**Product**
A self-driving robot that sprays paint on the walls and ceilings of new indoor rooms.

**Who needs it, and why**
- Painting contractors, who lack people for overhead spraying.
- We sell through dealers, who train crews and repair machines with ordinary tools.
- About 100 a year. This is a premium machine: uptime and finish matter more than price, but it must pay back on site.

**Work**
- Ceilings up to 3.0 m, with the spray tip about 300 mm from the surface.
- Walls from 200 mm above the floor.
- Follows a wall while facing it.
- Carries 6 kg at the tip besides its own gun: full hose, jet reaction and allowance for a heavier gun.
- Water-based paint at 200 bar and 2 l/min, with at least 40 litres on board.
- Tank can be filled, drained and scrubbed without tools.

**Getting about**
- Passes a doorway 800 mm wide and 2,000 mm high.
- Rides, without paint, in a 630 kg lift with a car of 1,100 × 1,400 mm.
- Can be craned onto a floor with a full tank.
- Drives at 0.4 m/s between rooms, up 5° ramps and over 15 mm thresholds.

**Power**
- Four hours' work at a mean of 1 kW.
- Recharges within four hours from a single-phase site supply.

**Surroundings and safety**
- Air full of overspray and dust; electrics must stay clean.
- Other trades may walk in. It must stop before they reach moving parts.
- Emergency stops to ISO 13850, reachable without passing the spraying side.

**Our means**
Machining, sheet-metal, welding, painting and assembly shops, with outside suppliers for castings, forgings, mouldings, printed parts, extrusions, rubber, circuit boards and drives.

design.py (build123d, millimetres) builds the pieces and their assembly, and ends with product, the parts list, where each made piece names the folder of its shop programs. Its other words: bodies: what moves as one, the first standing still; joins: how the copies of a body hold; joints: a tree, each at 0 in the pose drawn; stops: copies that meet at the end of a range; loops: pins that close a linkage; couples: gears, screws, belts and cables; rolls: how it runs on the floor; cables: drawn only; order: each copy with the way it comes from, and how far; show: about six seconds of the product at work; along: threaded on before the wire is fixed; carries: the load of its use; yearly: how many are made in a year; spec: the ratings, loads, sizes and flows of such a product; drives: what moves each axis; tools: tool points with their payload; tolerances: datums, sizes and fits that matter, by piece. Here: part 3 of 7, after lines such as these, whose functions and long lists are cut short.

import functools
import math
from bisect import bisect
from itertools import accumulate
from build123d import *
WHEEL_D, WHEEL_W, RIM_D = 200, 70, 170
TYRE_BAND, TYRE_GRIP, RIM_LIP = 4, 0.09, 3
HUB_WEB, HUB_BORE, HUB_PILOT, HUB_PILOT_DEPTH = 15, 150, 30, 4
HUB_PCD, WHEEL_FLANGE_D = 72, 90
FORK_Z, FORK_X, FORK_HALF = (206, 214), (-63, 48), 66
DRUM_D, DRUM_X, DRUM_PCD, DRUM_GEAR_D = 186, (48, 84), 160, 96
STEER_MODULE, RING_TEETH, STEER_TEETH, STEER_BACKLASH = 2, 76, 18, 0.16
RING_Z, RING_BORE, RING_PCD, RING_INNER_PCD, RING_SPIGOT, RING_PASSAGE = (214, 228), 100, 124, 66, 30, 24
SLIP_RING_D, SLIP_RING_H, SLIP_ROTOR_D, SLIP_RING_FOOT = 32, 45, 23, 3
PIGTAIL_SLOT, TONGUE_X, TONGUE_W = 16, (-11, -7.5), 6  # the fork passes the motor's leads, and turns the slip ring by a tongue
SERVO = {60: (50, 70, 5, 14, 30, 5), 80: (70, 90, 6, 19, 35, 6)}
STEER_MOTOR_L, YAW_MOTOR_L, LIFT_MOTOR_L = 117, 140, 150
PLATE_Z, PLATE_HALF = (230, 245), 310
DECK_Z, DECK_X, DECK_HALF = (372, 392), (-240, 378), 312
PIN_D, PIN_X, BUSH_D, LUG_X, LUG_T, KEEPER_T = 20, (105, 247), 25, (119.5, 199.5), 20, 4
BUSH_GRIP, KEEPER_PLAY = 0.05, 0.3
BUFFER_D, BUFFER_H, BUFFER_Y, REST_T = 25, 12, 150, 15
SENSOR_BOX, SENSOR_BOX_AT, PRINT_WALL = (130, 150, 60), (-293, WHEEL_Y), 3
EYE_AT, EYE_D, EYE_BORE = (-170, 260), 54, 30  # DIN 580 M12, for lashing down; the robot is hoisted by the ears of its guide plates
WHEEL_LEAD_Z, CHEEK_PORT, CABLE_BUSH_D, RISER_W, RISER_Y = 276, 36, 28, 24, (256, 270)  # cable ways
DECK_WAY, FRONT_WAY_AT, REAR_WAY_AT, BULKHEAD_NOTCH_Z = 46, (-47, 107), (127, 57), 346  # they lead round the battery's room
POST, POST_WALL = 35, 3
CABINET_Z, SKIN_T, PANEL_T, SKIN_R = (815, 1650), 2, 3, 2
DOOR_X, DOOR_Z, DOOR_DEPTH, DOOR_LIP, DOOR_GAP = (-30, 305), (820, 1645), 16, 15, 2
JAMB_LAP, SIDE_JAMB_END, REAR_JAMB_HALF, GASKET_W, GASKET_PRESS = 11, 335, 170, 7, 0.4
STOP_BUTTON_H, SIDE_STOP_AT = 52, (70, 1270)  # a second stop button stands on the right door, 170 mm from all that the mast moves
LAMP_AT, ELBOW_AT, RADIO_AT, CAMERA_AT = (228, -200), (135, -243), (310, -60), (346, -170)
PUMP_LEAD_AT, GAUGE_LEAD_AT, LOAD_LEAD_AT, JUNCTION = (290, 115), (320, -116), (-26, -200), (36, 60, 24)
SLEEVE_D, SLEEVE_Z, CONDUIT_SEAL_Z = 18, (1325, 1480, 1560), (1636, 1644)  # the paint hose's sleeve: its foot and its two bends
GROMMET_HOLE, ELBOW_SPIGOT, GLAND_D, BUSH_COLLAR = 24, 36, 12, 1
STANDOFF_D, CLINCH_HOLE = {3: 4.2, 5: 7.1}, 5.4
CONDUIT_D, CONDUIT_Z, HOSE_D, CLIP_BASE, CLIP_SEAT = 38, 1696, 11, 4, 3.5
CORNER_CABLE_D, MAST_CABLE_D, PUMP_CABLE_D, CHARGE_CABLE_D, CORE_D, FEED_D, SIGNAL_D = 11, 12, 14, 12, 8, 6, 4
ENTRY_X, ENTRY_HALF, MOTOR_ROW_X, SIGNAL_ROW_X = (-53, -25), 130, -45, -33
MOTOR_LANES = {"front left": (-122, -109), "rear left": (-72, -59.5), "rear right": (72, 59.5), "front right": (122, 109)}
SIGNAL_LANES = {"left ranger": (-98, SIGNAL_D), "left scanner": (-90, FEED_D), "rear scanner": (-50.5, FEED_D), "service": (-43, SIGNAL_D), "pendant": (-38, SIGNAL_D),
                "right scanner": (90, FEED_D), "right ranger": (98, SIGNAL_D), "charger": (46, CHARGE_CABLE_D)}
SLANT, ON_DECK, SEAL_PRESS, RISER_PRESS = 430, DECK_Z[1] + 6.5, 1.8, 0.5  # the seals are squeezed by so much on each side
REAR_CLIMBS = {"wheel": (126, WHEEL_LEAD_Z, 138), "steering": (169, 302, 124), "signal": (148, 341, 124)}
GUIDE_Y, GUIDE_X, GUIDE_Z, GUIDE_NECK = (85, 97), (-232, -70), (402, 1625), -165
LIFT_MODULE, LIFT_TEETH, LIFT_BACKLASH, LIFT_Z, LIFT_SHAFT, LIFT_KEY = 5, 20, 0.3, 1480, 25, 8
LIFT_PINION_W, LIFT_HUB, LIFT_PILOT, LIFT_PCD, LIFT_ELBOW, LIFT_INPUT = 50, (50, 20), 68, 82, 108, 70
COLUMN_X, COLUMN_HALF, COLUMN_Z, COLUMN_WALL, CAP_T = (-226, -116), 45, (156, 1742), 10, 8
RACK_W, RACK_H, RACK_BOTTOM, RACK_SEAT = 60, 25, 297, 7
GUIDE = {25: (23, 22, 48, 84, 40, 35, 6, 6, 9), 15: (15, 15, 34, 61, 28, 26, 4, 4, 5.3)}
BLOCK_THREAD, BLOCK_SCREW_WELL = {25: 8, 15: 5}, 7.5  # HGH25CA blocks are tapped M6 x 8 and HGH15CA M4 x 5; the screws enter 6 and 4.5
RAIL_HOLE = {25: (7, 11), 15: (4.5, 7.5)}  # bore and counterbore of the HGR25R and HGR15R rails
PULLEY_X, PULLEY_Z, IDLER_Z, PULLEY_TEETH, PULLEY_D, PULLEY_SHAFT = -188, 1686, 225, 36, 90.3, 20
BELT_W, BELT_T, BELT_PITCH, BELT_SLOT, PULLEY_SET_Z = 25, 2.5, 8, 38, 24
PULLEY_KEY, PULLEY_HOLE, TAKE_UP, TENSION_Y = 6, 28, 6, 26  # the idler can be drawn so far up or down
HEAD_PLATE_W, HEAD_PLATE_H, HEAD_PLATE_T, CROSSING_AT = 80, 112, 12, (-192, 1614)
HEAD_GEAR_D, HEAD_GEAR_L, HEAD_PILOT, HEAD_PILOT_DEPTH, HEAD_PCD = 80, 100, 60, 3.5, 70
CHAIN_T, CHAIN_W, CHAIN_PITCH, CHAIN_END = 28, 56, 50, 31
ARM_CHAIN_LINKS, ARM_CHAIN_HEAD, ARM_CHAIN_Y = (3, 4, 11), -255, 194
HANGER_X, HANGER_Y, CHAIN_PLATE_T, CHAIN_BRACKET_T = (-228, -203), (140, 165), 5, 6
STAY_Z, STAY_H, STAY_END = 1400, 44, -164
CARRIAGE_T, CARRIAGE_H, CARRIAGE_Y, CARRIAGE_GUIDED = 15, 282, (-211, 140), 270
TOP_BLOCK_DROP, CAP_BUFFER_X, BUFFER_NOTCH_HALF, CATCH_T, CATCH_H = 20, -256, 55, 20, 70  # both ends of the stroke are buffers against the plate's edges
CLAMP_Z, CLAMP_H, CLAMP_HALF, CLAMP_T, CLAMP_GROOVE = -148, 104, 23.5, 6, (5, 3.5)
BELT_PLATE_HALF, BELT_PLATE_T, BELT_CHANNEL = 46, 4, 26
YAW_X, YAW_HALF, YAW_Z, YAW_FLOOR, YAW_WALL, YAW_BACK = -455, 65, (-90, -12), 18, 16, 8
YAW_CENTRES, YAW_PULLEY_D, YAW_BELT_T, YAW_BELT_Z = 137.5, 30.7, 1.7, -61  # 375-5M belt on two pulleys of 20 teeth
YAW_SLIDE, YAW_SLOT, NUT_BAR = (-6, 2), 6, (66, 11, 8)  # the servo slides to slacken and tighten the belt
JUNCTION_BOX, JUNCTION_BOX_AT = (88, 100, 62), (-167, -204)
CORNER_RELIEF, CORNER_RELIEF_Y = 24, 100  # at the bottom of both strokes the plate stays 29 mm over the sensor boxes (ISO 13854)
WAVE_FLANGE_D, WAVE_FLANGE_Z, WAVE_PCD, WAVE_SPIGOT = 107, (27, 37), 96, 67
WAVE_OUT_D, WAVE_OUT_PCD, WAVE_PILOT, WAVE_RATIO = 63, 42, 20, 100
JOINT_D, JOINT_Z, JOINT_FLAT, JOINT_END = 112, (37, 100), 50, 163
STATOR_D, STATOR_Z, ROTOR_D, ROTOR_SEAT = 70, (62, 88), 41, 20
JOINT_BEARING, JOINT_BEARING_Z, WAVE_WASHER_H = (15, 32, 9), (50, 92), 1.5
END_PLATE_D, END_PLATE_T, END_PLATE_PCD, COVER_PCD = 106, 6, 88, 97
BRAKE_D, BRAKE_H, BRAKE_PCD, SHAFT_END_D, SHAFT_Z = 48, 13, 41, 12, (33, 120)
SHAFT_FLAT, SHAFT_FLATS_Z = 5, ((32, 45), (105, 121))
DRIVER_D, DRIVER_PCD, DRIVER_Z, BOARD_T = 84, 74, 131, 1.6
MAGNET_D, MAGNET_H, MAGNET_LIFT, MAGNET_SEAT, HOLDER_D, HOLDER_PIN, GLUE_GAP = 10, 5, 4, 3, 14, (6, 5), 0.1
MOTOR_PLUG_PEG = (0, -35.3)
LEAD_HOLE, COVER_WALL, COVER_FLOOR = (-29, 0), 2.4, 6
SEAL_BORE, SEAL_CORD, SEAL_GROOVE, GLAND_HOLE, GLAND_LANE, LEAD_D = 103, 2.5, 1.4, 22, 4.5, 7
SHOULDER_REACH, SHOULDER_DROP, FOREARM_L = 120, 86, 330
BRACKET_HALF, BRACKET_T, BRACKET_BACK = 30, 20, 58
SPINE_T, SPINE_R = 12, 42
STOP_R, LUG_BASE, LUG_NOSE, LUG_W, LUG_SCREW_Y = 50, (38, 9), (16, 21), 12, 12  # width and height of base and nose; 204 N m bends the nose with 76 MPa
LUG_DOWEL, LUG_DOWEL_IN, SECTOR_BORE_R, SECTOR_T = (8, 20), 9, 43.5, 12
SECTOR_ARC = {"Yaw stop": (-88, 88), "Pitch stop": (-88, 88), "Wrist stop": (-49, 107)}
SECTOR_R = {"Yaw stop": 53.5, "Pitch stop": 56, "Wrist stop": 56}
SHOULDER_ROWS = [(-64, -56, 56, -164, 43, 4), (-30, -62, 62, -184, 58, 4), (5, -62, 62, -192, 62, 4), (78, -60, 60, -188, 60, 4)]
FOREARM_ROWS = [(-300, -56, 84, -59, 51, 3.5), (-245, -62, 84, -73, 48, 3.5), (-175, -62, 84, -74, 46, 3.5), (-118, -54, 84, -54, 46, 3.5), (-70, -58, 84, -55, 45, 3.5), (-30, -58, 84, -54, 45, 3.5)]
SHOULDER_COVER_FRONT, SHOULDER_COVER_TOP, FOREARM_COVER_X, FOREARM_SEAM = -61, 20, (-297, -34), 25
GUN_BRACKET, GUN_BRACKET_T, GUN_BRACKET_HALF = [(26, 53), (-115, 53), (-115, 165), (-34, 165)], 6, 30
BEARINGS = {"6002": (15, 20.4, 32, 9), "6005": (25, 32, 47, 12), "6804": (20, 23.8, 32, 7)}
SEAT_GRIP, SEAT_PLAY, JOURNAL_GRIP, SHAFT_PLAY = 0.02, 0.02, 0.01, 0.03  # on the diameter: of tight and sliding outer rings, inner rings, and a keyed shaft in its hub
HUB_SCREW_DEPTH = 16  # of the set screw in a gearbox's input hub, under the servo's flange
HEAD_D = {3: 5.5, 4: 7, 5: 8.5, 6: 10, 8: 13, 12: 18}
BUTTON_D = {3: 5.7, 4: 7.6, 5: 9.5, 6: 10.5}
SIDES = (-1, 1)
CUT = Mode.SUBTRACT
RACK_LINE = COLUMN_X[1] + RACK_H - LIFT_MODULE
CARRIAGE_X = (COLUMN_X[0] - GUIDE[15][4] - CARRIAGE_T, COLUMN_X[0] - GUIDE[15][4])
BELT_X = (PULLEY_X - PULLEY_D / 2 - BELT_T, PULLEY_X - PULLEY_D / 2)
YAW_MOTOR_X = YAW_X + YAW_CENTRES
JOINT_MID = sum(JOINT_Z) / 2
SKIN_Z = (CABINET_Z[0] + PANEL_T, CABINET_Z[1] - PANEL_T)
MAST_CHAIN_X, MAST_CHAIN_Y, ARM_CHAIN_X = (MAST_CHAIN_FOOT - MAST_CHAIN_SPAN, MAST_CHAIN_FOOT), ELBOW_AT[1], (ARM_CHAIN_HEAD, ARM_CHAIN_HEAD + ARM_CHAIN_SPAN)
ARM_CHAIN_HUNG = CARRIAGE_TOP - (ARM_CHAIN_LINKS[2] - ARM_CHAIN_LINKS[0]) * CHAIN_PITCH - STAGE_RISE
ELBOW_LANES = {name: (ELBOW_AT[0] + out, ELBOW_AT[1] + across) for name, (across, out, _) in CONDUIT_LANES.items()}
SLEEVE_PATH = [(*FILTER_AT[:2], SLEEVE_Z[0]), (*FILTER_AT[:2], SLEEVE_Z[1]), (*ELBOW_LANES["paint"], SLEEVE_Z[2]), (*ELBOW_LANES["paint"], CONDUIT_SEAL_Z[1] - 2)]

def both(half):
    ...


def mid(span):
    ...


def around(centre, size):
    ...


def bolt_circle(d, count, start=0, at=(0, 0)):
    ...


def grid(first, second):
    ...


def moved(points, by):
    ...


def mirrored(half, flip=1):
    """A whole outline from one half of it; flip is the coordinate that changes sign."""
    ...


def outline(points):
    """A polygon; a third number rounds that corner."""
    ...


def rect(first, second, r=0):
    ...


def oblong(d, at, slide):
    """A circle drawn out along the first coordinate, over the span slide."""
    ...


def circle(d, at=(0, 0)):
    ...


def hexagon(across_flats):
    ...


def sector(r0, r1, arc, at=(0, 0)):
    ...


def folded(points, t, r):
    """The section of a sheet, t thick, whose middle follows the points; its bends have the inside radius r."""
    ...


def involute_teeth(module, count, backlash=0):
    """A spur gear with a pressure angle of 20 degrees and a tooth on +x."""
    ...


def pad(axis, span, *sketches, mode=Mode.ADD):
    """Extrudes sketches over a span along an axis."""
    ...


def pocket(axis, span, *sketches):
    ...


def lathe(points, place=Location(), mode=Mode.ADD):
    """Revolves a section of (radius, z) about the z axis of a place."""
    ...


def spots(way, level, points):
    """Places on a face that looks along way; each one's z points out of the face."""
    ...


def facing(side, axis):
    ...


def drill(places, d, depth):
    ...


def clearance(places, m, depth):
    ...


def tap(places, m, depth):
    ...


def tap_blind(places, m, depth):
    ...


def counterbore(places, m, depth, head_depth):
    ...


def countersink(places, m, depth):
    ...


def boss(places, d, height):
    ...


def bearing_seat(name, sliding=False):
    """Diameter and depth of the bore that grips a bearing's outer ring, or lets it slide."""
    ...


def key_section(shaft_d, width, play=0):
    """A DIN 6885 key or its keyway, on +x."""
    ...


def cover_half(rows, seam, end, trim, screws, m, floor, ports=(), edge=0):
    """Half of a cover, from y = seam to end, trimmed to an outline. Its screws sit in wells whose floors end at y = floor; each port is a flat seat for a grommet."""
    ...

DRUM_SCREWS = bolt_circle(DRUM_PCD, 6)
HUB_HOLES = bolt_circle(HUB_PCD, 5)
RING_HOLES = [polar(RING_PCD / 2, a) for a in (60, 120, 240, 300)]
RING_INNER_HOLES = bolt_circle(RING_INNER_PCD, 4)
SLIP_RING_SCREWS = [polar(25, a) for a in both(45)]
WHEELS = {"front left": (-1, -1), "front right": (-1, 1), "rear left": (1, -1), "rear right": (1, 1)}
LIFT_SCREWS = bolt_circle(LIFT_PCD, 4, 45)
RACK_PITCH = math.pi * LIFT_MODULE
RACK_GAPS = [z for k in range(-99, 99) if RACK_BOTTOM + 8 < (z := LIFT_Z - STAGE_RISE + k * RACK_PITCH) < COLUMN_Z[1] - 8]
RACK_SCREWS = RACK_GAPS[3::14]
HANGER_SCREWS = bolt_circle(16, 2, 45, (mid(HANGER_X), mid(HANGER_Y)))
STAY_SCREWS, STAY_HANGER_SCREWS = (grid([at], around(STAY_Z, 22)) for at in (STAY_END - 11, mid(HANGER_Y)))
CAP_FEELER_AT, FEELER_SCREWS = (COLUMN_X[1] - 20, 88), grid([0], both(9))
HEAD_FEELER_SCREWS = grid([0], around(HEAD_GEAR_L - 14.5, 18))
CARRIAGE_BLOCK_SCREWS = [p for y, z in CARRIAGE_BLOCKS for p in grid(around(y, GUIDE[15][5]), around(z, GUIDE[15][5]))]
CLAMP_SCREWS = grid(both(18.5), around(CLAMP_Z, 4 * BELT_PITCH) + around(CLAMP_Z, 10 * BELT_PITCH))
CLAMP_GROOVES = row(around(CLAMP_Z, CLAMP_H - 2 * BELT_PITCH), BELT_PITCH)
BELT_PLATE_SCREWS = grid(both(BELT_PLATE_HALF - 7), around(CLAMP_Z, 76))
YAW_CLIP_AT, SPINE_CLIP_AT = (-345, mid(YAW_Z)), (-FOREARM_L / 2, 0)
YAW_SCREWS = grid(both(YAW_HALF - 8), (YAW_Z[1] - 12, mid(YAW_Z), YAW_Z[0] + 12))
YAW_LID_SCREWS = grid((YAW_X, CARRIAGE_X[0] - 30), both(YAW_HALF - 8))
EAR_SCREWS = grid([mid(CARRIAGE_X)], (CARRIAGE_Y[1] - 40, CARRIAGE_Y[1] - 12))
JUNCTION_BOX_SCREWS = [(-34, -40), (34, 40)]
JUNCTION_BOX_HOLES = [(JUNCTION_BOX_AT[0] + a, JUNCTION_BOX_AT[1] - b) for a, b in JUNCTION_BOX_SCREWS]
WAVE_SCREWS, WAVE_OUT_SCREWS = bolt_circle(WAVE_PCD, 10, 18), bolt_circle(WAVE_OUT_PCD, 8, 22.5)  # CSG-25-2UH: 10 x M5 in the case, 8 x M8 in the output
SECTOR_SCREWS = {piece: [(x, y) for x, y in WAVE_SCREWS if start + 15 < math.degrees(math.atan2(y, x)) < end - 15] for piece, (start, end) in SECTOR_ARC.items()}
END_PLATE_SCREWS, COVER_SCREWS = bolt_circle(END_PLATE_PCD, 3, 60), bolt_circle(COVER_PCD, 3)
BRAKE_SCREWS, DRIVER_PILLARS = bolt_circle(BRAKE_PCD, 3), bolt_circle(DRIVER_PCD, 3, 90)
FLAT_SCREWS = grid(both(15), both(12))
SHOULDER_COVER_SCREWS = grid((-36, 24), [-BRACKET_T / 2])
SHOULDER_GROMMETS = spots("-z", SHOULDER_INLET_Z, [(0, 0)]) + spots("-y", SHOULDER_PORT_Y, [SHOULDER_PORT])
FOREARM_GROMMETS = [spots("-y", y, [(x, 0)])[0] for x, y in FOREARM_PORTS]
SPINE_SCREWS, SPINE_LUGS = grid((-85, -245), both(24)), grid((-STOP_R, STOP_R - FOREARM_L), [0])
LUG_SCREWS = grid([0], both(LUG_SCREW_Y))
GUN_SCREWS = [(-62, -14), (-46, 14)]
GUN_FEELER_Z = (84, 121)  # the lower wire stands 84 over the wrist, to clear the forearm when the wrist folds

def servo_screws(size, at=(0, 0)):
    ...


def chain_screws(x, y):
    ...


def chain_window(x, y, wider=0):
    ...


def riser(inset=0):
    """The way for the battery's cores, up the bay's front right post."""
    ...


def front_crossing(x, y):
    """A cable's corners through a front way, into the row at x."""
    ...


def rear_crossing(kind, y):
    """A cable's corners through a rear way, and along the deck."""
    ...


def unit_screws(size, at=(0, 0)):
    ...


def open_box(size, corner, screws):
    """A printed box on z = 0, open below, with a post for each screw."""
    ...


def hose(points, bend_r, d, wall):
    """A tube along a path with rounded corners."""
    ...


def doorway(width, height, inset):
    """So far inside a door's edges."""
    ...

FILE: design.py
def make_chain_hanger():
    z = (ARM_CHAIN_HUNG + CHAIN_PLATE_T, COLUMN_Z[1])
    with BuildPart() as part:
        pad("z", z, rect(HANGER_X, HANGER_Y))
        for side in SIDES:
            tap_blind(spots(facing(side, "z"), z[side > 0], HANGER_SCREWS), 5, 14)
        tap_blind(spots("+x", HANGER_X[1], STAY_HANGER_SCREWS), 6, 12)
    return part.part


def make_hanger_stay():
    t = CHAIN_BRACKET_T
    x, y = HANGER_X[1] + t / 2, COLUMN_HALF + t / 2
    with BuildPart() as part:
        pad("z", around(STAY_Z, STAY_H), folded([(STAY_END, y), (x, y), (x, HANGER_Y[1])], t, t))
        clearance(spots("+y", y + t / 2, STAY_SCREWS) + spots("+x", x + t / 2, STAY_HANGER_SCREWS), 6, t)
    return part.part


def make_chain_foot():
    z, chain = (ARM_CHAIN_HUNG, ARM_CHAIN_HUNG + CHAIN_PLATE_T), (ARM_CHAIN_X[1], ARM_CHAIN_Y)
    with BuildPart() as part:
        pad("z", z, rect((HANGER_X[0], chain[0] + CHAIN_T / 2 + 2), (HANGER_Y[0] - 2, chain[1] + CHAIN_W / 2 + 4), 4))
        pocket("z", z, chain_window(*chain))
        clearance(spots("+z", z[1], chain_screws(*chain) + HANGER_SCREWS), 5, CHAIN_PLATE_T)
    return part.part


# ======== Carriage


def make_carriage_plate():
    near, far = CARRIAGE_Y
    low, knee = CORNER_RELIEF - CARRIAGE_H, CORNER_RELIEF_Y + CORNER_RELIEF
    foot = [(near, low, 8), (-knee, low, 8), (-CORNER_RELIEF_Y, -CARRIAGE_H, 8), (CORNER_RELIEF_Y, -CARRIAGE_H, 8), (knee, low, 8), (far, low, 8)]
    with BuildPart() as part:
        pad("x", CARRIAGE_X, outline([*foot, (far, 0, 8), (-YAW_HALF - 25, 0, 8), (-YAW_HALF - 45, -20, 8), (near, -20, 8)]))
        pocket("x", CARRIAGE_X, rect((CARRIAGE_Y[0] + 25, -YAW_HALF - 25), (-150, -45), 12))
        pocket("x", CARRIAGE_X, rect(both(BUFFER_NOTCH_HALF), both(BUFFER_H), 8))
        pocket("x", CARRIAGE_X, rect(both(CLAMP_HALF + 0.5), around(CLAMP_Z, CLAMP_H + 1), 3))  # the belt is clamped through this window
        front = lambda points: spots("-x", CARRIAGE_X[0], points)
        clearance(front(JUNCTION_BOX_HOLES), 4, CARRIAGE_T)
        counterbore(front(CARRIAGE_BLOCK_SCREWS), 4, CARRIAGE_T, BLOCK_SCREW_WELL)
        tap(front(BELT_PLATE_SCREWS), 6, CARRIAGE_T)
        clearance(front(YAW_SCREWS), 6, CARRIAGE_T)
        tap(front(unit_screws(JUNCTION, JUNCTION_BOX_AT)), 4, CARRIAGE_T)
        tap_blind(spots("+z", 0, EAR_SCREWS), 5, 12)
    return part.part


def make_belt_plate():
    x = (CARRIAGE_X[0] - BELT_PLATE_T, CARRIAGE_X[0])
    with BuildPart() as part:
        pad("x", x, rect(both(BELT_PLATE_HALF), around(CLAMP_Z, CLAMP_H), 4))
        countersink(spots("-x", x[0], CLAMP_SCREWS), 4, BELT_PLATE_T)
        clearance(spots("-x", x[0], BELT_PLATE_SCREWS), 6, BELT_PLATE_T)
    return part.part


def make_belt_block():
    """The belt's back lies in its channel; the clamp closes on the lands beside it, metal to metal."""
    x = (CARRIAGE_X[0], BELT_X[1])
    with BuildPart() as part:
        pad("x", x, rect(both(CLAMP_HALF), around(CLAMP_Z, CLAMP_H), 3))
        pocket("x", BELT_X, rect(around(0, BELT_CHANNEL), around(CLAMP_Z, CLAMP_H)))
        clearance(spots("+x", x[1], CLAMP_SCREWS), 4, x[1] - x[0])
    return part.part


def make_belt_clamp():
    """Each end of the belt lies in six of its grooves."""
    x, (width, depth) = (BELT_X[1], BELT_X[1] + CLAMP_T), CLAMP_GROOVE
    with BuildPart() as part:
        pad("x", x, rect(both(CLAMP_HALF), around(CLAMP_Z, CLAMP_H), 3))
        pocket("x", (x[0], x[0] + depth), *(oblong(width, (0, z), around(0, BELT_W)) for z in CLAMP_GROOVES))
        tap(spots("+x", x[1], CLAMP_SCREWS), 4, CLAMP_T)
    return part.part


def make_chain_ear():
    z, chain = (0, CHAIN_PLATE_T), (ARM_CHAIN_X[0], ARM_CHAIN_Y)
    with BuildPart() as part:
        pad("z", z, rect(around(chain[0], CHAIN_T + 6), (CARRIAGE_Y[1] - 52, chain[1] + CHAIN_W / 2 + 4), 4))
        pocket("z", z, chain_window(*chain))
        clearance(spots("+z", z[1], chain_screws(*chain) + EAR_SCREWS), 5, CHAIN_PLATE_T)
    return part.part


def yaw_plan(inset, rear):
    half, nose = YAW_HALF - inset, YAW_X - YAW_HALF + inset
    return outline(mirrored([(CARRIAGE_X[0] - rear, half, 12 if inset else 0), (nose, half, half)]))

def make_yaw_housing():
    floor = YAW_Z[0] + YAW_FLOOR
    with BuildPart() as part:
        pad("z", YAW_Z, yaw_plan(0, 0))
        pocket("z", (floor, YAW_Z[1]), yaw_plan(YAW_WALL, YAW_BACK))
        under = lambda points: spots("-z", YAW_Z[0], points)
        drill(under([(YAW_X, 0)]), WAVE_SPIGOT, YAW_FLOOR)
        pocket("z", (YAW_Z[0], floor), oblong(SERVO[60][0], (YAW_MOTOR_X, 0), YAW_SLIDE), *(oblong(YAW_SLOT, at, YAW_SLIDE) for at in servo_screws(60, (YAW_MOTOR_X, 0))))
        tap_blind(under(moved(WAVE_SCREWS, (YAW_X, 0))), 5, 12)
        tap_blind(spots("+y", YAW_HALF, [YAW_CLIP_AT]), 3, 6)
        tap_blind(spots("+x", CARRIAGE_X[0], YAW_SCREWS), 6, 17)
        tap_blind(spots("+z", YAW_Z[1], YAW_LID_SCREWS), 4, 8)
    return part.part


def make_nut_bar():
    length, width, t = NUT_BAR
    with BuildPart() as part:
        pad("z", (0, t), rect(around(0, length), around(0, width), 2))
        tap(spots("+z", t, [(x, 0) for x, y in servo_screws(60) if y > 0]), 5, t)
    return part.part


def make_yaw_lid():
    with BuildPart() as part:
        pad("z", (YAW_Z[1], YAW_Z[1] + PANEL_T), yaw_plan(0, 0))
        clearance(spots("+z", YAW_Z[1] + PANEL_T, YAW_LID_SCREWS), 4, PANEL_T)
    return part.part


def make_junction_box():
    with BuildPart() as part:
        add(open_box(JUNCTION_BOX, 12, JUNCTION_BOX_SCREWS))
        drill(spots("-z", 0, JUNCTION_BOX_SCREWS), 3.4, 16)
        pocket("x", around(JUNCTION_BOX[0] / 2, 2 * PRINT_WALL), rect((0, 26), (6, 18), 6))  # cables
    return part.part


# ======== Joint module, for pitch and wrist


def make_joint_housing():
    r, (z0, z1), seat = JOINT_D / 2, JOINT_Z, bearing_seat("6002", sliding=True)[0] / 2
    spigot, stator, bearing_z = WAVE_SPIGOT / 2, STATOR_D / 2, JOINT_BEARING_Z[0]
    with BuildPart() as part:
        lathe([(r - 1, z0), (r, z0 + 1), (r, z1 - 0.5), (r - 0.5, z1), (stator + 0.5, z1), (stator, z1 - 0.5), (stator, STATOR_Z[0]), (stator - 3, STATOR_Z[0]),
               (stator - 3, bearing_z + JOINT_BEARING[2]), (seat + 0.5, bearing_z + JOINT_BEARING[2]), (seat, bearing_z + JOINT_BEARING[2] - 0.5), (seat, bearing_z), (seat - 2, bearing_z),
               (seat - 2, bearing_z - 3), (spigot, bearing_z - 3), (spigot, z0 + 0.5), (spigot + 0.5, z0)])
        pocket("z", JOINT_Z, rect((JOINT_FLAT, r), both(r)))
        tap_blind(spots("-z", z0, WAVE_SCREWS), 5, 12)
        tap_blind(spots("+z", z1, END_PLATE_SCREWS), 4, 8)
        tap_blind(spots("+x", JOINT_FLAT, moved(FLAT_SCREWS, (0, JOINT_MID))), 6, 13)
    return part.part


def make_joint_end_plate():
    r, z0, seat, groove = END_PLATE_D / 2, JOINT_Z[1], bearing_seat("6002", sliding=True)[0] / 2, around(JOINT_Z[1] + END_PLATE_T / 2, 1.4 * SEAL_CORD)
    spigot, (nose, back), top = STATOR_D / 2 - 0.02, (JOINT_BEARING_Z[1], JOINT_BEARING_Z[1] + JOINT_BEARING[2] + WAVE_WASHER_H), JOINT_Z[1] + END_PLATE_T
    with BuildPart() as part:
        lathe([(seat + 0.5, nose), (spigot - 0.5, nose), (spigot, nose + 0.5), (spigot, z0), (r, z0), (r, top - 0.5), (r - 0.5, top), (seat - 2, top), (seat - 2, back), (seat, back), (seat, nose + 0.5)])
        lathe([(r - SEAL_GROOVE, groove[0]), (r, groove[0]), (r, groove[1]), (r - SEAL_GROOVE, groove[1])], mode=CUT)
        clearance(spots("+z", top, END_PLATE_SCREWS), 4, END_PLATE_T)
        tap(spots("+z", top, COVER_SCREWS), 4, END_PLATE_T)
        tap(spots("+z", top, BRAKE_SCREWS), 3, top - nose)
        tap(spots("+z", top, DRIVER_PILLARS), 3, top - nose)
        drill(spots("+z", top, [LEAD_HOLE]), 7, top - nose)
    return part.part


def make_rotor_shaft():
    end, journal, seat = SHAFT_END_D / 2 + 0.01, (JOINT_BEARING[0] + JOURNAL_GRIP) / 2, ROTOR_SEAT / 2 - 0.02
    (z0, z1), (front, rear), width = SHAFT_Z, JOINT_BEARING_Z, JOINT_BEARING[2]
    with BuildPart() as part:
        lathe([(0, z0), (end - 0.5, z0), (end, z0 + 0.5), (end, front - 4), (journal - 0.5, front - 4), (journal, front - 3.5), (journal, front + width), (seat, front + width),
               (seat, rear), (journal, rear), (journal, rear + width + 2.5), (journal - 0.5, rear + width + 3), (end, rear + width + 3), (end, z1 - 0.5), (end - 0.5, z1), (0, z1)])
        drill(spots("+z", z1, [(0, 0)]), HOLDER_PIN[0] + GLUE_GAP, HOLDER_PIN[1] + 0.5)
        for span in SHAFT_FLATS_Z:
            pocket("z", span, rect((SHAFT_FLAT, SHAFT_END_D), both(SHAFT_END_D)))
    return part.part


def make_magnet_holder():
    """From the shaft's end; being aluminium, it leaves the magnet's field to the chips."""
    r, (pin_d, pin_l), top = HOLDER_D / 2, HOLDER_PIN, MAGNET_LIFT + MAGNET_SEAT
    with BuildPart() as part:
        lathe([(0, -pin_l), (pin_d / 2 - 0.5, -pin_l), (pin_d / 2, 0.5 - pin_l), (pin_d / 2, 0), (r, 0), (r, top - 0.5), (r - 0.5, top), (0, top)])
        drill(spots("+z", top, [(0, 0)]), MAGNET_D + GLUE_GAP, MAGNET_SEAT)
    return part.part


def make_driver_board():
    with BuildPart() as part:
        pad("z", (0, BOARD_T), circle(DRIVER_D))
        drill(spots("+z", BOARD_T, DRIVER_PILLARS), 3.2, BOARD_T)
        drill(spots("+z", BOARD_T, [MOTOR_PLUG_PEG]), 3, BOARD_T)
    return part.part


def make_joint_cover():
    r, z0, plate_top, wall = JOINT_D / 2, JOINT_Z[1], JOINT_Z[1] + END_PLATE_T, COVER_WALL
    with BuildPart() as part:
        lathe([(r - wall, z0 + 1.1), (r - wall + 0.8, z0 + 0.3), (r, z0 + 0.3), (r, JOINT_END, 6), (0, JOINT_END), (0, JOINT_END - wall), (r - wall, JOINT_END - wall, 6 - wall)])
        boss(spots("-z", plate_top, COVER_SCREWS), 12, JOINT_END - plate_top - wall + 0.5)
        counterbore(spots("+z", JOINT_END, COVER_SCREWS), 4, JOINT_END - plate_top, JOINT_END - plate_top - COVER_FLOOR)
        drill(spots("+z", JOINT_END, [(0, 0)]), GLAND_HOLE, wall)
    return part.part


# ======== Arm


def make_shoulder_bracket():
    """Origin on the yaw axis, in the output face."""
    front, bottom, t = JOINT_FLAT - SHOULDER_REACH, -SHOULDER_DROP - 28, BRACKET_T
    with BuildPart() as part:
        pad("y", both(BRACKET_HALF), outline([(front, 0, 4), (front, bottom), (front + t, bottom, 4), (front + t, -t, 12), (BRACKET_BACK, -t, 4), (BRACKET_BACK, 0)]))
        drill(spots("+z", 0, [(0, 0)]), WAVE_PILOT, t)
        clearance(spots("+z", 0, WAVE_OUT_SCREWS), 8, t)
        drill(spots("+z", 0, [(STOP_R, 0)]), LUG_DOWEL[0], t)
        clearance(spots("+z", 0, moved(LUG_SCREWS, (STOP_R, 0))), 6, t)
        clearance(spots("-x", front, [(b, a - SHOULDER_DROP) for a, b in FLAT_SCREWS]), 6, t)
        for side in SIDES:
            tap_blind(spots(facing(side, "y"), side * BRACKET_HALF, SHOULDER_COVER_SCREWS), 4, 8)
    return part.part


def shoulder_cover(side):
    trim = rect((SHOULDER_COVER_FRONT, 100), (-220, SHOULDER_COVER_TOP))
    return cover_half(SHOULDER_ROWS, 0, side * 70, trim, SHOULDER_COVER_SCREWS, 4, side * BRACKET_HALF, SHOULDER_GROMMETS, 36)


def make_shoulder_cover_left():
    return shoulder_cover(-1)


def make_shoulder_cover_right():
    return shoulder_cover(1)


def make_forearm_spine():
    """Origin on the pitch axis, in the arm's middle plane; the arm runs along -x."""
    y, axes = (JOINT_MID, JOINT_MID + SPINE_T), [(0, 0), (-FOREARM_L, 0)]
    with BuildPart() as part:
        pad("y", y, rect((-FOREARM_L - SPINE_R, SPINE_R), both(SPINE_R), SPINE_R))
        drill(spots("+y", y[1], axes), WAVE_PILOT, SPINE_T)
        clearance(spots("+y", y[1], [p for at in axes for p in moved(WAVE_OUT_SCREWS, at)]), 8, SPINE_T)
        drill(spots("+y", y[1], SPINE_LUGS), LUG_DOWEL[0], SPINE_T)
        clearance(spots("+y", y[1], [p for at in SPINE_LUGS for p in moved(LUG_SCREWS, at)]), 6, SPINE_T)
        tap(spots("+y", y[1], SPINE_SCREWS), 5, SPINE_T)
        tap_blind(spots("+y", y[1], [SPINE_CLIP_AT]), 3, 6)
    return part.part


def make_stop_lug():
    """On z = 0, with x along the joint's radius. The dowel takes the shear, and the screws the moment."""
    (base, base_h), (nose, nose_h) = LUG_BASE, LUG_NOSE
    with BuildPart() as part:
        pad("x", around(0, LUG_W), outline(mirrored([(base / 2, 0), (base / 2, base_h, 1), (nose / 2, base_h, 1), (nose / 2, nose_h, 1)], 0)))
        drill(spots("-z", 0, [(0, 0)]), LUG_DOWEL[0], LUG_DOWEL_IN + 3)
        tap(spots("-z", 0, LUG_SCREWS), 6, base_h)
    return part.part


def stop_sector(piece):
    """It lies on the reducer's flange, under four of its screws; each end meets a flank of the nose flat."""
    z = (WAVE_FLANGE_Z[0] - SECTOR_T, WAVE_FLANGE_Z[0])
    with BuildPart() as part:
        pad("z", z, sector(SECTOR_BORE_R, SECTOR_R[piece], SECTOR_ARC[piece]))
        pocket("z", z, *(Rot(0, 0, angle) * rect((0, JOINT_D), around(0, LUG_NOSE[0])) for angle in SECTOR_ARC[piece]))
        clearance(spots("-z", z[0], SECTOR_SCREWS[piece]), 5, SECTOR_T)
    return part.part


def make_yaw_stop():
    return stop_sector("Yaw stop")


def make_pitch_stop():
    return stop_sector("Pitch stop")


def make_wrist_stop():
    return stop_sector("Wrist stop")


def forearm_cover(end, ports=()):
    trim = rect(FOREARM_COVER_X, both(90)) - circle(JOINT_D + 10) - circle(JOINT_D + 16, (-FOREARM_L, 0))
    return cover_half(FOREARM_ROWS, FOREARM_SEAM, end, trim.faces()[0], SPINE_SCREWS, 5, FOREARM_SEAM, ports)


def make_forearm_cover_left():
    return forearm_cover(-70, FOREARM_GROMMETS)


def make_forearm_cover_right():
    """It lies flat on the spine, and the screws draw both halves against it."""
    return forearm_cover(JOINT_MID)


def make_gun_bracket():
    """Origin on the wrist axis."""
    t, (_, foot_z), (back_x, top_z) = GUN_BRACKET_T, GUN_BRACKET[0], GUN_BRACKET[2]
    with BuildPart() as part:
        pad("y", both(GUN_BRACKET_HALF), folded(GUN_BRACKET, t, t))
        clearance(spots("+z", foot_z + t / 2, FLAT_SCREWS), 6, t)
        tap(spots("+z", top_z + t / 2, GUN_SCREWS), 5, t)
        tap(spots("-x", back_x - t / 2, grid([y for _, y in FEELER_SCREWS], GUN_FEELER_Z)), 4, t)
    return part.part


# ======== Standard parts

TOP = [Location()]


def ring(bore, d, span):
    with BuildPart() as part:
        pad("z", span, circle(d))
        pocket("z", span, circle(bore))
    return part.part


def make_screw(standard, m, length):
    r, tip = m / 2, min(0.12 * m, 0.6)
    shank = [(0, -length), (r - tip, -length), (r, tip - length)]
    if standard == "ISO4762":
        top, head = m, [(r, 0), (HEAD_D[m] / 2, 0), (HEAD_D[m] / 2, 0.9 * m), (HEAD_D[m] / 2 - 0.1 * m, m)]
    elif standard == "ISO7380":
        top, head = 0.55 * m, [(r, 0), (BUTTON_D[m] / 2, 0), (BUTTON_D[m] / 2, 0.08 * m), (0.45 * BUTTON_D[m], 0.22 * m), (0.4 * m, 0.55 * m)]
    elif standard == "ISO10642":
        top, head = 0, [(r, -0.62 * m), (1.12 * m, 0)]
    elif standard == "TAPPING":
        top, shank, head = 3.49, [(0, -length), (0.4, -length), (r, 3.36 - length)], [(r, 0), (4, 0), (4, 2.02), (2.6, 3.49)]
    else:
        top, head = 0, [(r, 0)]
    with BuildPart() as part:
        lathe([*shank, *head, (0, top)])
        pocket("z", (top - (0.55 if standard == "ISO4762" else 0.36) * m, top), hexagon({"ISO4762": 0.8, "ISO4026": 0.5}.get(standard, 0.6) * m))
    return part.part


def make_dowel(d, length):
    """ISO 2338 m6: tight in a reamed hole."""
    r, lead_in = (d + 0.015) / 2, d / 10
    with BuildPart() as part:
        lathe([(0, 0), (r - lead_in, 0), (r, lead_in), (r, length - lead_in), (r - lead_in, length), (0, length)])
    return part.part


def make_nut():
    with BuildPart() as part:
        pad("z", (0, 3.2), hexagon(7))
        lathe([(2, 0), (3.5, 0), (4.1, 0.45), (4.1, 2.75), (3.5, 3.2), (2, 3.2)], mode=Mode.INTERSECT)
    return part.part


def make_eye_bolt():
    with BuildPart() as part:
        lathe([(0, -20), (6, -20), (6, 0), (EYE_BORE / 2, 0), (EYE_BORE / 2, 4), (9, 10), (0, 10)])
        with Locations(Pos(0, 0, EYE_D / 2 + 1) * Rot(90, 0, 0)):
            Torus((EYE_D + EYE_BORE) / 4, (EYE_D - EYE_BORE) / 4)
    return part.part


def make_wave_washer():
    """3 mm high when free; it is drawn as the ring that it fills when fitted"""
    return ring(28.6, 31.6, (0, WAVE_WASHER_H))


def raceway(r, width):
    """Where the balls, drawn with the outer ring, run in the inner one."""
    return [(r, 0.7 * width), (r - 0.6, width / 2), (r, 0.3 * width)]


def make_inner_ring(name):
    bore, shoulder, _, width = BEARINGS[name]
    with BuildPart() as part:
        lathe([(shoulder / 2, 0), (bore / 2, 0), (bore / 2, width), (shoulder / 2, width), *raceway(shoulder / 2, width)])
    return part.part


def make_outer_ring(name):
    _, shoulder, d, width = BEARINGS[name]
    seal, land = shoulder / 2 + 0.05, d / 2 - 0.3 * (d - shoulder) / 2
    with BuildPart() as part:
        lathe([(seal, 0.3), (land, 0.3), (land, 0), (d / 2, 0), (d / 2, width), (land, width), (land, width - 0.3), (seal, width - 0.3), *raceway(seal, width)])
    return part.part


def make_buffer():
    with BuildPart() as part:
        lathe([(0, -8), (3, -8), (3, 0), (BUFFER_D / 2, 0), (BUFFER_D / 2, BUFFER_H), (0, BUFFER_H)])
    return part.part


def make_bush():
    with BuildPart() as part:
        lathe([(PIN_D / 2, 2.8), (PIN_D / 2, -LUG_T), ((BUSH_D + BUSH_GRIP) / 2, -LUG_T), ((BUSH_D + BUSH_GRIP) / 2, 0), (16, 0), (16, 2.8)])
    return part.part


def o_ring(bore):
    with BuildPart() as part:
        Torus((bore + SEAL_CORD) / 2, SEAL_CORD / 2)
    return part.part


def make_cover_seal():
    return o_ring(SEAL_BORE)


def make_seal_washer():
    return ring(4, 7.5, (0, 1))


def make_clinch_nut():
    with BuildPart() as part:
        lathe([(2, -0.9), (CLINCH_HOLE / 2, -0.9), (CLINCH_HOLE / 2, 0), (3.95, 0), (3.95, 2), (2, 2)])
    return part.part


def make_panel_nut():
    with BuildPart() as part:
        pad("z", (0, 6), hexagon(28))
        pocket("z", (0, 6), circle(22))
    return part.part


def panel_device(front):
    """A unit for a 22.5 mm panel hole; front is its section above the panel's face."""
    with BuildPart() as part:
        lathe([(0, -32), (10, -32), (10, -14), (11, -14), (11, 0), *front])
    return part.part


def make_socket(cap_d):
    """Each of the three takes only its own plug."""
    return panel_device([(17, 0), (17, 4), (cap_d / 2, 4), (cap_d / 2, 13, 2), (0, 13)])


def make_stop_button():
    """Its head stands 10 mm proud of the pocket, for a palm (ISO 13850)."""
    top = STOP_BUTTON_H
    return panel_device([(15, 0), (15, top - 22), (9, top - 22), (9, top - 14), (20, top - 14), (20, top - 2, 7), (0, top)])


def make_key_switch():
    with BuildPart() as part:
        add(panel_device([(15, 0), (15, 12, 2), (0, 12)]))
        pad("x", both(1.5), rect(both(12), (11, 34), 5))
    return part.part


def make_lamp():
    return panel_device([(33, 0), (33, 18), (31, 18), (31, 56, 26), (0, 58)])


def make_post_cap():
    """Its ribs are drawn as they lie bent over in the tube."""
    inner = POST - 2 * POST_WALL
    with BuildPart() as part:
        pad("z", (0, 4), rect(around(0, POST), around(0, POST), POST_WALL + 1))
        pad("z", (-12, 0), rect(around(0, inner - 4), around(0, inner - 4), 1))
        for z in (-12, -8, -4):
            pad("z", (z, z + 2), rect(around(0, inner), around(0, inner), 1))
    return part.part


def make_pillar():
    with BuildPart() as part:
        pad("z", (0, DRIVER_Z - JOINT_Z[1] - END_PLATE_T), hexagon(5.5))
        boss(TOP, 3, 5)
        tap(spots("+z", DRIVER_Z - JOINT_Z[1] - END_PLATE_T, [(0, 0)]), 3, 8)
    return part.part


# ======== Bought drives


def make_tyre_band():
    return ring(RIM_D - TYRE_GRIP, RIM_D + 2 * TYRE_BAND, around(0, WHEEL_W))


def make_tyre():
    band = RIM_D / 2 + TYRE_BAND
    with BuildPart() as part:
        lathe([(band, -WHEEL_W / 2), (WHEEL_D / 2, -WHEEL_W / 2, 5), (WHEEL_D / 2, WHEEL_W / 2, 5), (band, WHEEL_W / 2)])
    return part.part


def grommet(hole, wall, bore, lanes):
    """Rubber, its collar on z = 0 and its bead behind the wall."""
    r = hole / 2
    with BuildPart() as part:
        lathe([(0, -wall - 1.5), (r - 0.5, -wall - 1.5), (r + 1, -wall - 0.5), (r + 1, -wall), (r, -wall), (r, 0), (r + 3, 0), (r + 3, 2, 1.5), (0, 2)])
        drill(spots("+z", 2, grid(lanes, [0])), bore, wall + 3.5)
    return part.part


def make_grommet():
    return grommet(GROMMET_HOLE, PANEL_T, GROMMET_HOLE - 6, [0])


def make_cable_seal():
    return grommet(GLAND_HOLE, COVER_WALL, LEAD_D, both(GLAND_LANE))


def make_roof_bush():
    with BuildPart() as part:
        pad("z", (0, BUSH_COLLAR), chain_window(0, 0, 1))
        pad("z", (-PANEL_T, 0), chain_window(0, 0))
        pocket("z", (-PANEL_T, BUSH_COLLAR), chain_window(0, 0, -1))
    return part.part


def make_riser_sleeve():
    z = (DECK_Z[0] - 2, SKIN_Z[0] + 3)
    with BuildPart() as part:
        pad("z", z, riser(0.05))
        pocket("z", z, riser(0.75))
    return part.part


def deck_seal(name):
    """A split block that fills the way at that corner and closes on each cable; it is drawn as the cables bend it."""
    fore, side = WHEELS[name]
    x, y = FRONT_WAY_AT if fore < 0 else REAR_WAY_AT
    signals = [lane for lane in SIGNAL_LANES.values() if abs(lane[0] - side * y) < DECK_WAY / 2]
    if fore < 0:
        runs = [(front_crossing(MOTOR_ROW_X, lane), CORNER_CABLE_D) for lane in MOTOR_LANES[name]] + [(front_crossing(SIGNAL_ROW_X, lane), d) for lane, d in signals]
    else:
        runs = [(rear_crossing(kind, lane), CORNER_CABLE_D) for kind, lane in zip(REAR_CLIMBS, MOTOR_LANES[name])] + [(rear_crossing("signal", lane), d) for lane, d in signals]
    with BuildPart() as part:
        pad("z", DECK_Z, rect(around(x, DECK_WAY + 2 * SEAL_PRESS), around(side * y, DECK_WAY + 2 * SEAL_PRESS), 3 + SEAL_PRESS))
        for corners, d in runs:
            with BuildLine() as path:
                FilletPolyline(*corners, radius=3 * d)
            with BuildSketch(Plane(corners[0], z_dir=Vector(corners[1]) - Vector(corners[0]))):
                Circle(d / 2)
            sweep(path=path.wire(), mode=CUT)
    return part.part


def make_riser_seal():
    with BuildPart() as part:
        pad("z", DECK_Z, riser(-2 - RISER_PRESS))
        pocket("z", DECK_Z, riser(0.05))
    return part.part


def make_cable_bush():
    r = CABLE_BUSH_D / 2 + 0.02
    with BuildPart() as part:
        lathe([(12, -12, 1), (r, -12), (r, 0), (15.5, 0), (15.5, 1.5), (12, 1.5, 1)])
    return part.part


def make_cable_entry():
    """Split along its rows, so that the cables go in with their plugs on."""
    low, high, top = CABINET_Z[0], SKIN_Z[0], SKIN_Z[0] + 8
    plan = lambda wider: rect((ENTRY_X[0] - wider, ENTRY_X[1] + wider), both(ENTRY_HALF + wider), 3 + wider)
    with BuildPart() as part:
        for span, wider in (((low - 2, low), 0.7), ((low, high), 0), ((high, top), 2)):
            pad("z", span, plan(wider))
        pocket("z", (low - 2, top), *(circle(CORNER_CABLE_D, (MOTOR_ROW_X, y)) for lanes in MOTOR_LANES.values() for y in lanes))
        pocket("z", (low - 2, top), *(circle(d, (SIGNAL_ROW_X, y)) for y, d in SIGNAL_LANES.values()))
    return part.part


def make_conduit_seal():
    low, high = CONDUIT_SEAL_Z
    with BuildPart() as part:
        pad("z", CONDUIT_SEAL_Z, circle(ELBOW_SPIGOT + 6, ELBOW_AT))
        pad("z", (high, CABINET_Z[1]), circle(CONDUIT_D - 4, ELBOW_AT))  # 2 mm over the elbow's bore, which squeezes it onto the cables
        pocket("z", (low, CABINET_Z[1]), *(circle(d, ELBOW_LANES[name]) for name, d in (("carriage", MAST_CABLE_D), ("arm", LEAD_D), ("paint", HOSE_D), ("mast head", SIGNAL_D))))
        pocket("z", (low, SLEEVE_PATH[-1][2]), circle(SLEEVE_D, ELBOW_LANES["paint"]))
    return part.part


def make_hose_sleeve():
    """It keeps a leak off the electrics, and drains it into the pump's recess."""
    return hose(SLEEVE_PATH, 3 * HOSE_D, SLEEVE_D, 2.5)


def door_gasket(width, height):
    """About the middle of its depth. Its 8 mm sponge bulb stands 2 mm higher when free; it is drawn as the shut door presses it"""
    y = around(0, DOOR_DEPTH - SKIN_T + GASKET_PRESS)
    with BuildPart() as part:
        pad("y", y, doorway(width, height, JAMB_LAP - GASKET_W))
        pocket("y", y, doorway(width, height, JAMB_LAP))
    return part.part


def make_wheel_motor():
    """Along z, which is the module's x: the pancake motor is the drum, its gearbox lies in the wheel."""
    r, (z0, z1), nose = DRUM_D / 2, DRUM_X, HUB_WEB - WHEEL_W / 2 + 12.5
    with BuildPart() as part:
        lathe([(0, z0), (20.1, z0), (20.1, nose), (DRUM_GEAR_D / 2, nose), (DRUM_GEAR_D / 2, z0), (r, z0), (r, z1, 4), (39, z1), (39, z1 - 3), (19, z1 - 3), (19, z1 + 2, 1),
               (9, z1 + 2), (9, z1), (0, z1)])
        counterbore(spots("+z", z1, DRUM_SCREWS), 6, z1 - z0, 8)
    return part.part


def make_wheel_flange():
    floor, rim = HUB_WEB - WHEEL_W / 2, WHEEL_FLANGE_D / 2
    with BuildPart() as part:
        lathe([(0, floor - 3), (HUB_PILOT / 2 - 0.02, floor - 3), (HUB_PILOT / 2 - 0.02, floor), (rim, floor), (rim, floor + 12), (20.05, floor + 12), (20.05, DRUM_X[0] - 0.1), (0, DRUM_X[0] - 0.1)])
        tap(spots("-z", floor, HUB_HOLES), 6, 12)
    return part.part


def make_slewing_gear():
    (z0, z1), r = RING_Z, RING_BORE / 2
    with BuildPart() as part:
        pad("z", RING_Z, involute_teeth(STEER_MODULE, RING_TEETH, STEER_BACKLASH))
        lathe([(0, z0), (r, z0), (r, z0 + 5), (r + 3, z0 + 8), (r, z0 + 11), (r, z1), (0, z1)], mode=CUT)
        counterbore(spots("+z", z1, RING_HOLES), 6, z1 - z0, 6)
    return part.part


def make_slewing_hub():
    z0, r, z1 = RING_Z[0], RING_BORE / 2 - 0.05, PLATE_Z[0]
    with BuildPart() as part:
        lathe([(RING_PASSAGE / 2, z0 + 2), (r, z0 + 2), (r, z0 + 5), (r + 3, z0 + 8), (r, z0 + 11), (r, z1), (RING_SPIGOT / 2, z1), (RING_SPIGOT / 2, PLATE_Z[1] - 1), (RING_SPIGOT / 2 - 1, PLATE_Z[1]), (RING_PASSAGE / 2, PLATE_Z[1])])
        tap(spots("+z", z1, RING_INNER_HOLES), 8, z1 - z0 - 2)
    return part.part


def slip_rotor(play):
    r, (z0, z1) = SLIP_ROTOR_D / 2 + play, (PLATE_Z[0] + 2, PLATE_Z[1] + SLIP_RING_H - 2)
    low, high = around(PLATE_Z[1] + SLIP_RING_H / 2, 10 + 2 * play)
    return [(0, z0), (r, z0), (r, low), (r + 2, low), (r + 2, high), (r, high), (r, z1 + play), (0, z1 + play)]


def make_slip_ring():
    foot = (PLATE_Z[1], PLATE_Z[1] + SLIP_RING_FOOT)
    with BuildPart() as part:
        pad("z", (PLATE_Z[1], PLATE_Z[1] + SLIP_RING_H), circle(SLIP_RING_D))
        pad("z", foot, *(Rot(0, 0, math.degrees(math.atan2(y, x))) * oblong(10, (0, 0), (0, math.hypot(x, y))) for x, y in SLIP_RING_SCREWS))
        lathe(slip_rotor(0.05), mode=CUT)
        clearance(spots("+z", foot[1], SLIP_RING_SCREWS), 4, SLIP_RING_FOOT)
    return part.part


def make_slip_ring_rotor():
    with BuildPart() as part:
        lathe(slip_rotor(0))
        pad("z", (FORK_Z[0] + 1, PLATE_Z[1]), rect(TONGUE_X, around(0, TONGUE_W)))
    return part.part


def servo_case(size, length, cap_d, bolted_through=True):
    """Flange on z = 0, body toward +z; the round cap holds brake and encoder."""
    pilot, _, screw, shaft, _, _ = SERVO[size]
    half, body = size / 2, length * 0.62
    with BuildPart() as part:
        pad("z", (0, body), rect(both(half), both(half), 5))
        pocket("z", (10, body), *(rect((a * 0.6 * half, a * size), (b * 0.6 * half, b * size), 5) for a, b in grid(SIDES, SIDES)))
        lathe([(0, body), (cap_d / 2, body), (cap_d / 2, length, 5), (cap_d * 0.36, length), (cap_d * 0.36, length - 1.5), (0, length - 1.5)])
        pad("y", (-half - 8, -half + 4), rect(both(10), (body - 26, body - 4), 3))
        boss(TOP, pilot - 0.04, 3)
        pocket("z", (-3, length - 8), circle(shaft + 0.1))
        pocket("z", (14, body - 10), circle(half + 1))
        (clearance if bolted_through else tap)(spots("-z", 0, servo_screws(size)), screw, 10)
    return part.part


def servo_rotor(size, length):
    """Here and in the gearboxes the key is drawn in one with its shaft"""
    _, _, _, shaft, reach, key = SERVO[size]
    with BuildPart() as part:
        pad("z", (-reach, length - 8.1), circle(shaft - SHAFT_PLAY))
        pad("z", (14.1, length * 0.62 - 10.1), circle(size / 2))
        pad("z", (2 - reach, -8), key_section(shaft, key))
    return part.part


def make_steering_motor():
    return servo_case(60, STEER_MOTOR_L, 56, False)


def make_steering_shaft():
    return servo_rotor(60, STEER_MOTOR_L)


def hub_screw(flange, r):
    """Where the set screw of a gearbox's input hub crosses that radius."""
    return spots("-x", -r, [(0, flange - HUB_SCREW_DEPTH)])


def input_hub(base):
    """The sun shaft of a planetary gearbox, with its hub for a size 80 servo whose flange is 38 further on."""
    with BuildPart() as part:
        pad("z", (base - 15, base), circle(16))
        pad("z", (base, base + 33), circle(34))
        pocket("z", (base + 2, base + 33), circle(SERVO[80][3]), key_section(SERVO[80][3], SERVO[80][5], SHAFT_PLAY))
        tap(hub_screw(base + 38, 17), 5, 17)
    return part.part


def servo_adapter(top):
    """The square end of a gearbox that takes a size 80 servo on z = top."""
    with BuildPart() as part:
        pad("z", (top - 25, top), rect(both(41), both(41), 5))
        drill(spots("+z", top, [(0, 0)]), SERVO[80][0], 4)
        tap(spots("+z", top, servo_screws(80)), 6, 14)
        drill(hub_screw(top, 41), 6, 41)
    return part.part


def make_head_gearbox():
    with BuildPart() as part:
        pad("z", (0, HEAD_GEAR_L - 25), circle(HEAD_GEAR_D))
        add(servo_adapter(HEAD_GEAR_L))
        boss(TOP, HEAD_PILOT - 0.04, 3)
        pocket("z", (-3, 6), circle(PULLEY_SHAFT + 0.1))
        pocket("z", (6, 61), circle(54))
        pocket("z", (61, HEAD_GEAR_L), circle(34.1))
        tap(spots("-z", 0, bolt_circle(HEAD_PCD, 4, 45)), 6, 12)
        tap(spots("+y", 41, HEAD_FEELER_SCREWS), 4, 5)
    return part.part


def make_head_output():
    reach = HEAD_PLATE_T + 2 * COLUMN_HALF + 8
    with BuildPart() as part:
        pad("z", (-reach, 6.1), circle(PULLEY_SHAFT))
        pad("z", (6.1, HEAD_GEAR_L - 40), circle(52))
        pocket("z", (HEAD_GEAR_L - 53.2, HEAD_GEAR_L - 40), circle(16.4))
        pad("z", (-HEAD_PLATE_T - COLUMN_HALF - 12, -HEAD_PLATE_T - COLUMN_HALF + 28), key_section(PULLEY_SHAFT, PULLEY_KEY))
    return part.part

def make_lift_gearbox():
    """Output toward -z, servo toward +x."""
    side = Plane((0, 0, LIFT_ELBOW), (0, 1, 0), (1, 0, 0)).location
    with BuildPart() as part:
        pad("z", (0, LIFT_ELBOW - 45), circle(LIFT_PCD + 12))
        pad("z", around(LIFT_ELBOW, 90), rect(both(45), both(45), 8))
        add(side * servo_adapter(LIFT_INPUT))
        boss(TOP, LIFT_PILOT, 4)
        pocket("z", (-4, 6), circle(LIFT_SHAFT + 0.1))
        pocket("z", (6, LIFT_ELBOW + 30), circle(58))
        drill([side * Pos(0, 0, LIFT_INPUT)], 34.1, LIFT_INPUT)
        tap(spots("-z", 0, LIFT_SCREWS), 6, 12)
    return part.part


def make_lift_output():
    with BuildPart() as part:
        pad("z", (-2 * GUIDE_Y[1], 6.1), circle(LIFT_SHAFT - SHAFT_PLAY))
        pad("z", (6.1, LIFT_ELBOW - 18), circle(56))
        pad("z", (6.1, LIFT_ELBOW - 8.2), circle(34))
        pad("z", around(-GUIDE_Y[1], LIFT_PINION_W - 6), key_section(LIFT_SHAFT, LIFT_KEY))
    return part.part


def toothed_pulley(d, teeth, width, groove, hub, bore):
    """Teeth about z = 0 between two flanges, the hub toward +z."""
    with BuildPart() as part:
        pad("z", around(0, width), circle(d))
        pocket("z", around(0, width), *(circle(groove, p) for p in bolt_circle(d - groove / 2, teeth)))
        for side in SIDES:
            pad("z", (side * width / 2, side * (width / 2 + 1.5)), circle(d + 5.5))
        pad("z", (width / 2, hub[1]), circle(hub[0]))
        pocket("z", (-width, hub[1]), circle(bore))
    return part.part


def make_drive_pulley():
    with BuildPart() as part:
        add(toothed_pulley(PULLEY_D, PULLEY_TEETH, BELT_W + 1, 4.6, (36, COLUMN_HALF - COLUMN_WALL - 1), PULLEY_SHAFT))
        pocket("z", both(COLUMN_HALF), key_section(PULLEY_SHAFT, PULLEY_KEY, SHAFT_PLAY))
        tap(spots("+y", 18, [(0, PULLEY_SET_Z)]), 6, 18)
    return part.part


def make_idler_wheel():
    with BuildPart() as part:
        add(toothed_pulley(PULLEY_D, PULLEY_TEETH, BELT_W + 1, 4.6, (48, BELT_W / 2 + 2), 30.1))
        pocket("z", both(6.05), circle(42.1))
    return part.part


def make_idler_sleeve():
    """It lies between the two tension screws."""
    half = TENSION_Y - 3.5
    with BuildPart() as part:
        pad("z", both(half), circle(30))
        pad("z", both(6), circle(42))
        pocket("z", both(half), circle(PULLEY_SHAFT))
    return part.part


def belt(axis, span, ends, d, t):
    """A closed belt round two equal wheels; ends are their centres."""
    with BuildPart() as part:
        for size, mode in ((d + 2 * t, Mode.ADD), (d, CUT)):
            pad(axis, span, rect(*((min(c) - size / 2, max(c) + size / 2) for c in zip(*ends)), size / 2), mode=mode)
    return part.part


def make_carriage_belt():
    """Cut from the roll, its two ends meet in the clamp; it is drawn closed and without teeth"""
    return belt("y", around(0, BELT_W), [(PULLEY_X, IDLER_Z), (PULLEY_X, PULLEY_Z)], PULLEY_D, BELT_T)


def make_yaw_belt():
    return belt("z", around(YAW_BELT_Z, 15), [(YAW_X, 0), (YAW_MOTOR_X, 0)], YAW_PULLEY_D, YAW_BELT_T)


def make_yaw_pulley():
    with BuildPart() as part:
        add(toothed_pulley(YAW_PULLEY_D, 20, 16, 2.8, (26, 23), SERVO[60][3]))
        pocket("z", (-10, 23), key_section(SERVO[60][3], SERVO[60][5], 0.02))
        tap(spots("+y", 13, [(0, 16)]), 5, 13)
    return part.part


def make_rack():
    root, tip, lean = RACK_LINE - 1.25 * LIFT_MODULE, RACK_LINE + LIFT_MODULE, math.tan(math.radians(20))
    flanks = [(x, z + way * (RACK_PITCH / 4 + (x - RACK_LINE) * lean)) for z in RACK_GAPS for x, way in ((tip, -1), (root, -1), (root, 1), (tip, 1))]
    with BuildPart() as part:
        pad("y", around(0, RACK_W), outline([(COLUMN_X[1], RACK_BOTTOM), (tip, RACK_BOTTOM), *flanks, (tip, COLUMN_Z[1]), (COLUMN_X[1], COLUMN_Z[1])]))
        counterbore(spots("+x", tip, grid([0], RACK_SCREWS)), 6, RACK_H, RACK_H - RACK_SEAT)
    return part.part


def rail_section(size, play=0):
    half, high = GUIDE[size][0] / 2 + play, GUIDE[size][1]
    return outline(mirrored([(half, -play), (half, 0.35 * high + play), (half - 0.1 * size, 0.45 * high + play), (half - 0.1 * size, 0.6 * high - play), (half, 0.7 * high - play), (half, high + play)], 0))


def make_rail(size, span, screws):
    """Along y, about its middle."""
    mouths, (bore, well) = spots("+z", GUIDE[size][1], [(0, z - mid(span)) for z in screws]), RAIL_HOLE[size]
    with BuildPart() as part:
        pad("y", around(0, span[1] - span[0]), rail_section(size))
        drill(mouths, bore, GUIDE[size][1])
        drill(mouths, well, GUIDE[size][8])
    return part.part


def block_holes(size):
    return spots("+z", GUIDE[size][4], grid(around(0, GUIDE[size][5]), around(0, GUIDE[size][5])))


def make_guide_block(size):
    _, _, width, length, height, _, screw, _, _ = GUIDE[size]
    with BuildPart() as part:
        pad("y", around(0, length), rect(around(0, width - 1), (0.25 * size, height - 1), 1.5))
        pad("y", around(0, 0.68 * length), rect(around(0, width), (0.25 * size, height)))
        pocket("y", around(0, length), rail_section(size, 0.04))
        tap(block_holes(size), screw, BLOCK_THREAD[size])
    return part.part


def wave_housing(spigot_top):
    (z0, z1), bore = WAVE_FLANGE_Z, WAVE_OUT_D / 2 + 0.05
    with BuildPart() as part:
        lathe([(bore, 1), (42, 1), (43, 2), (43, z0), (WAVE_FLANGE_D / 2, z0), (WAVE_FLANGE_D / 2, z1), (WAVE_SPIGOT / 2 - 0.02, z1), (WAVE_SPIGOT / 2 - 0.02, spigot_top),
               (30.55, spigot_top), (30.55, 24.1), (bore, 24.1), (bore, 17), (bore + 5, 12), (bore, 7)])
        clearance(spots("-z", z0, WAVE_SCREWS), 5, z1 - z0)
    return part.part


def wave_output(cup_top):
    """The crossed-roller ring with the flexspline cup."""
    r, pilot = WAVE_OUT_D / 2, WAVE_PILOT / 2 - 0.02
    with BuildPart() as part:
        lathe([(0, -4), (pilot - 0.5, -4), (pilot, -3.5), (pilot, 0), (r, 0), (r, 7), (r + 5, 12), (r, 17), (r, 24), (30.5, 24), (30.5, cup_top), (29.5, cup_top), (29.5, 20), (0, 20)])
        tap(spots("-z", 0, WAVE_OUT_SCREWS), 8, 12)
    return part.part


def driving_flat(span):
    """The flat in a hub's bore that meets one on the rotor shaft."""
    pad("z", span, rect((SHAFT_FLAT + 0.02, SHAFT_END_D / 2 + 1), both(4)))


def make_wave_generator():
    with BuildPart() as part:
        lathe([(SHAFT_END_D / 2, 32), (12, 32), (12, 35), (29.45, 35), (29.45, 44), (12, 44), (12, 46), (SHAFT_END_D / 2, 46)])
        driving_flat((32, 44))
    return part.part
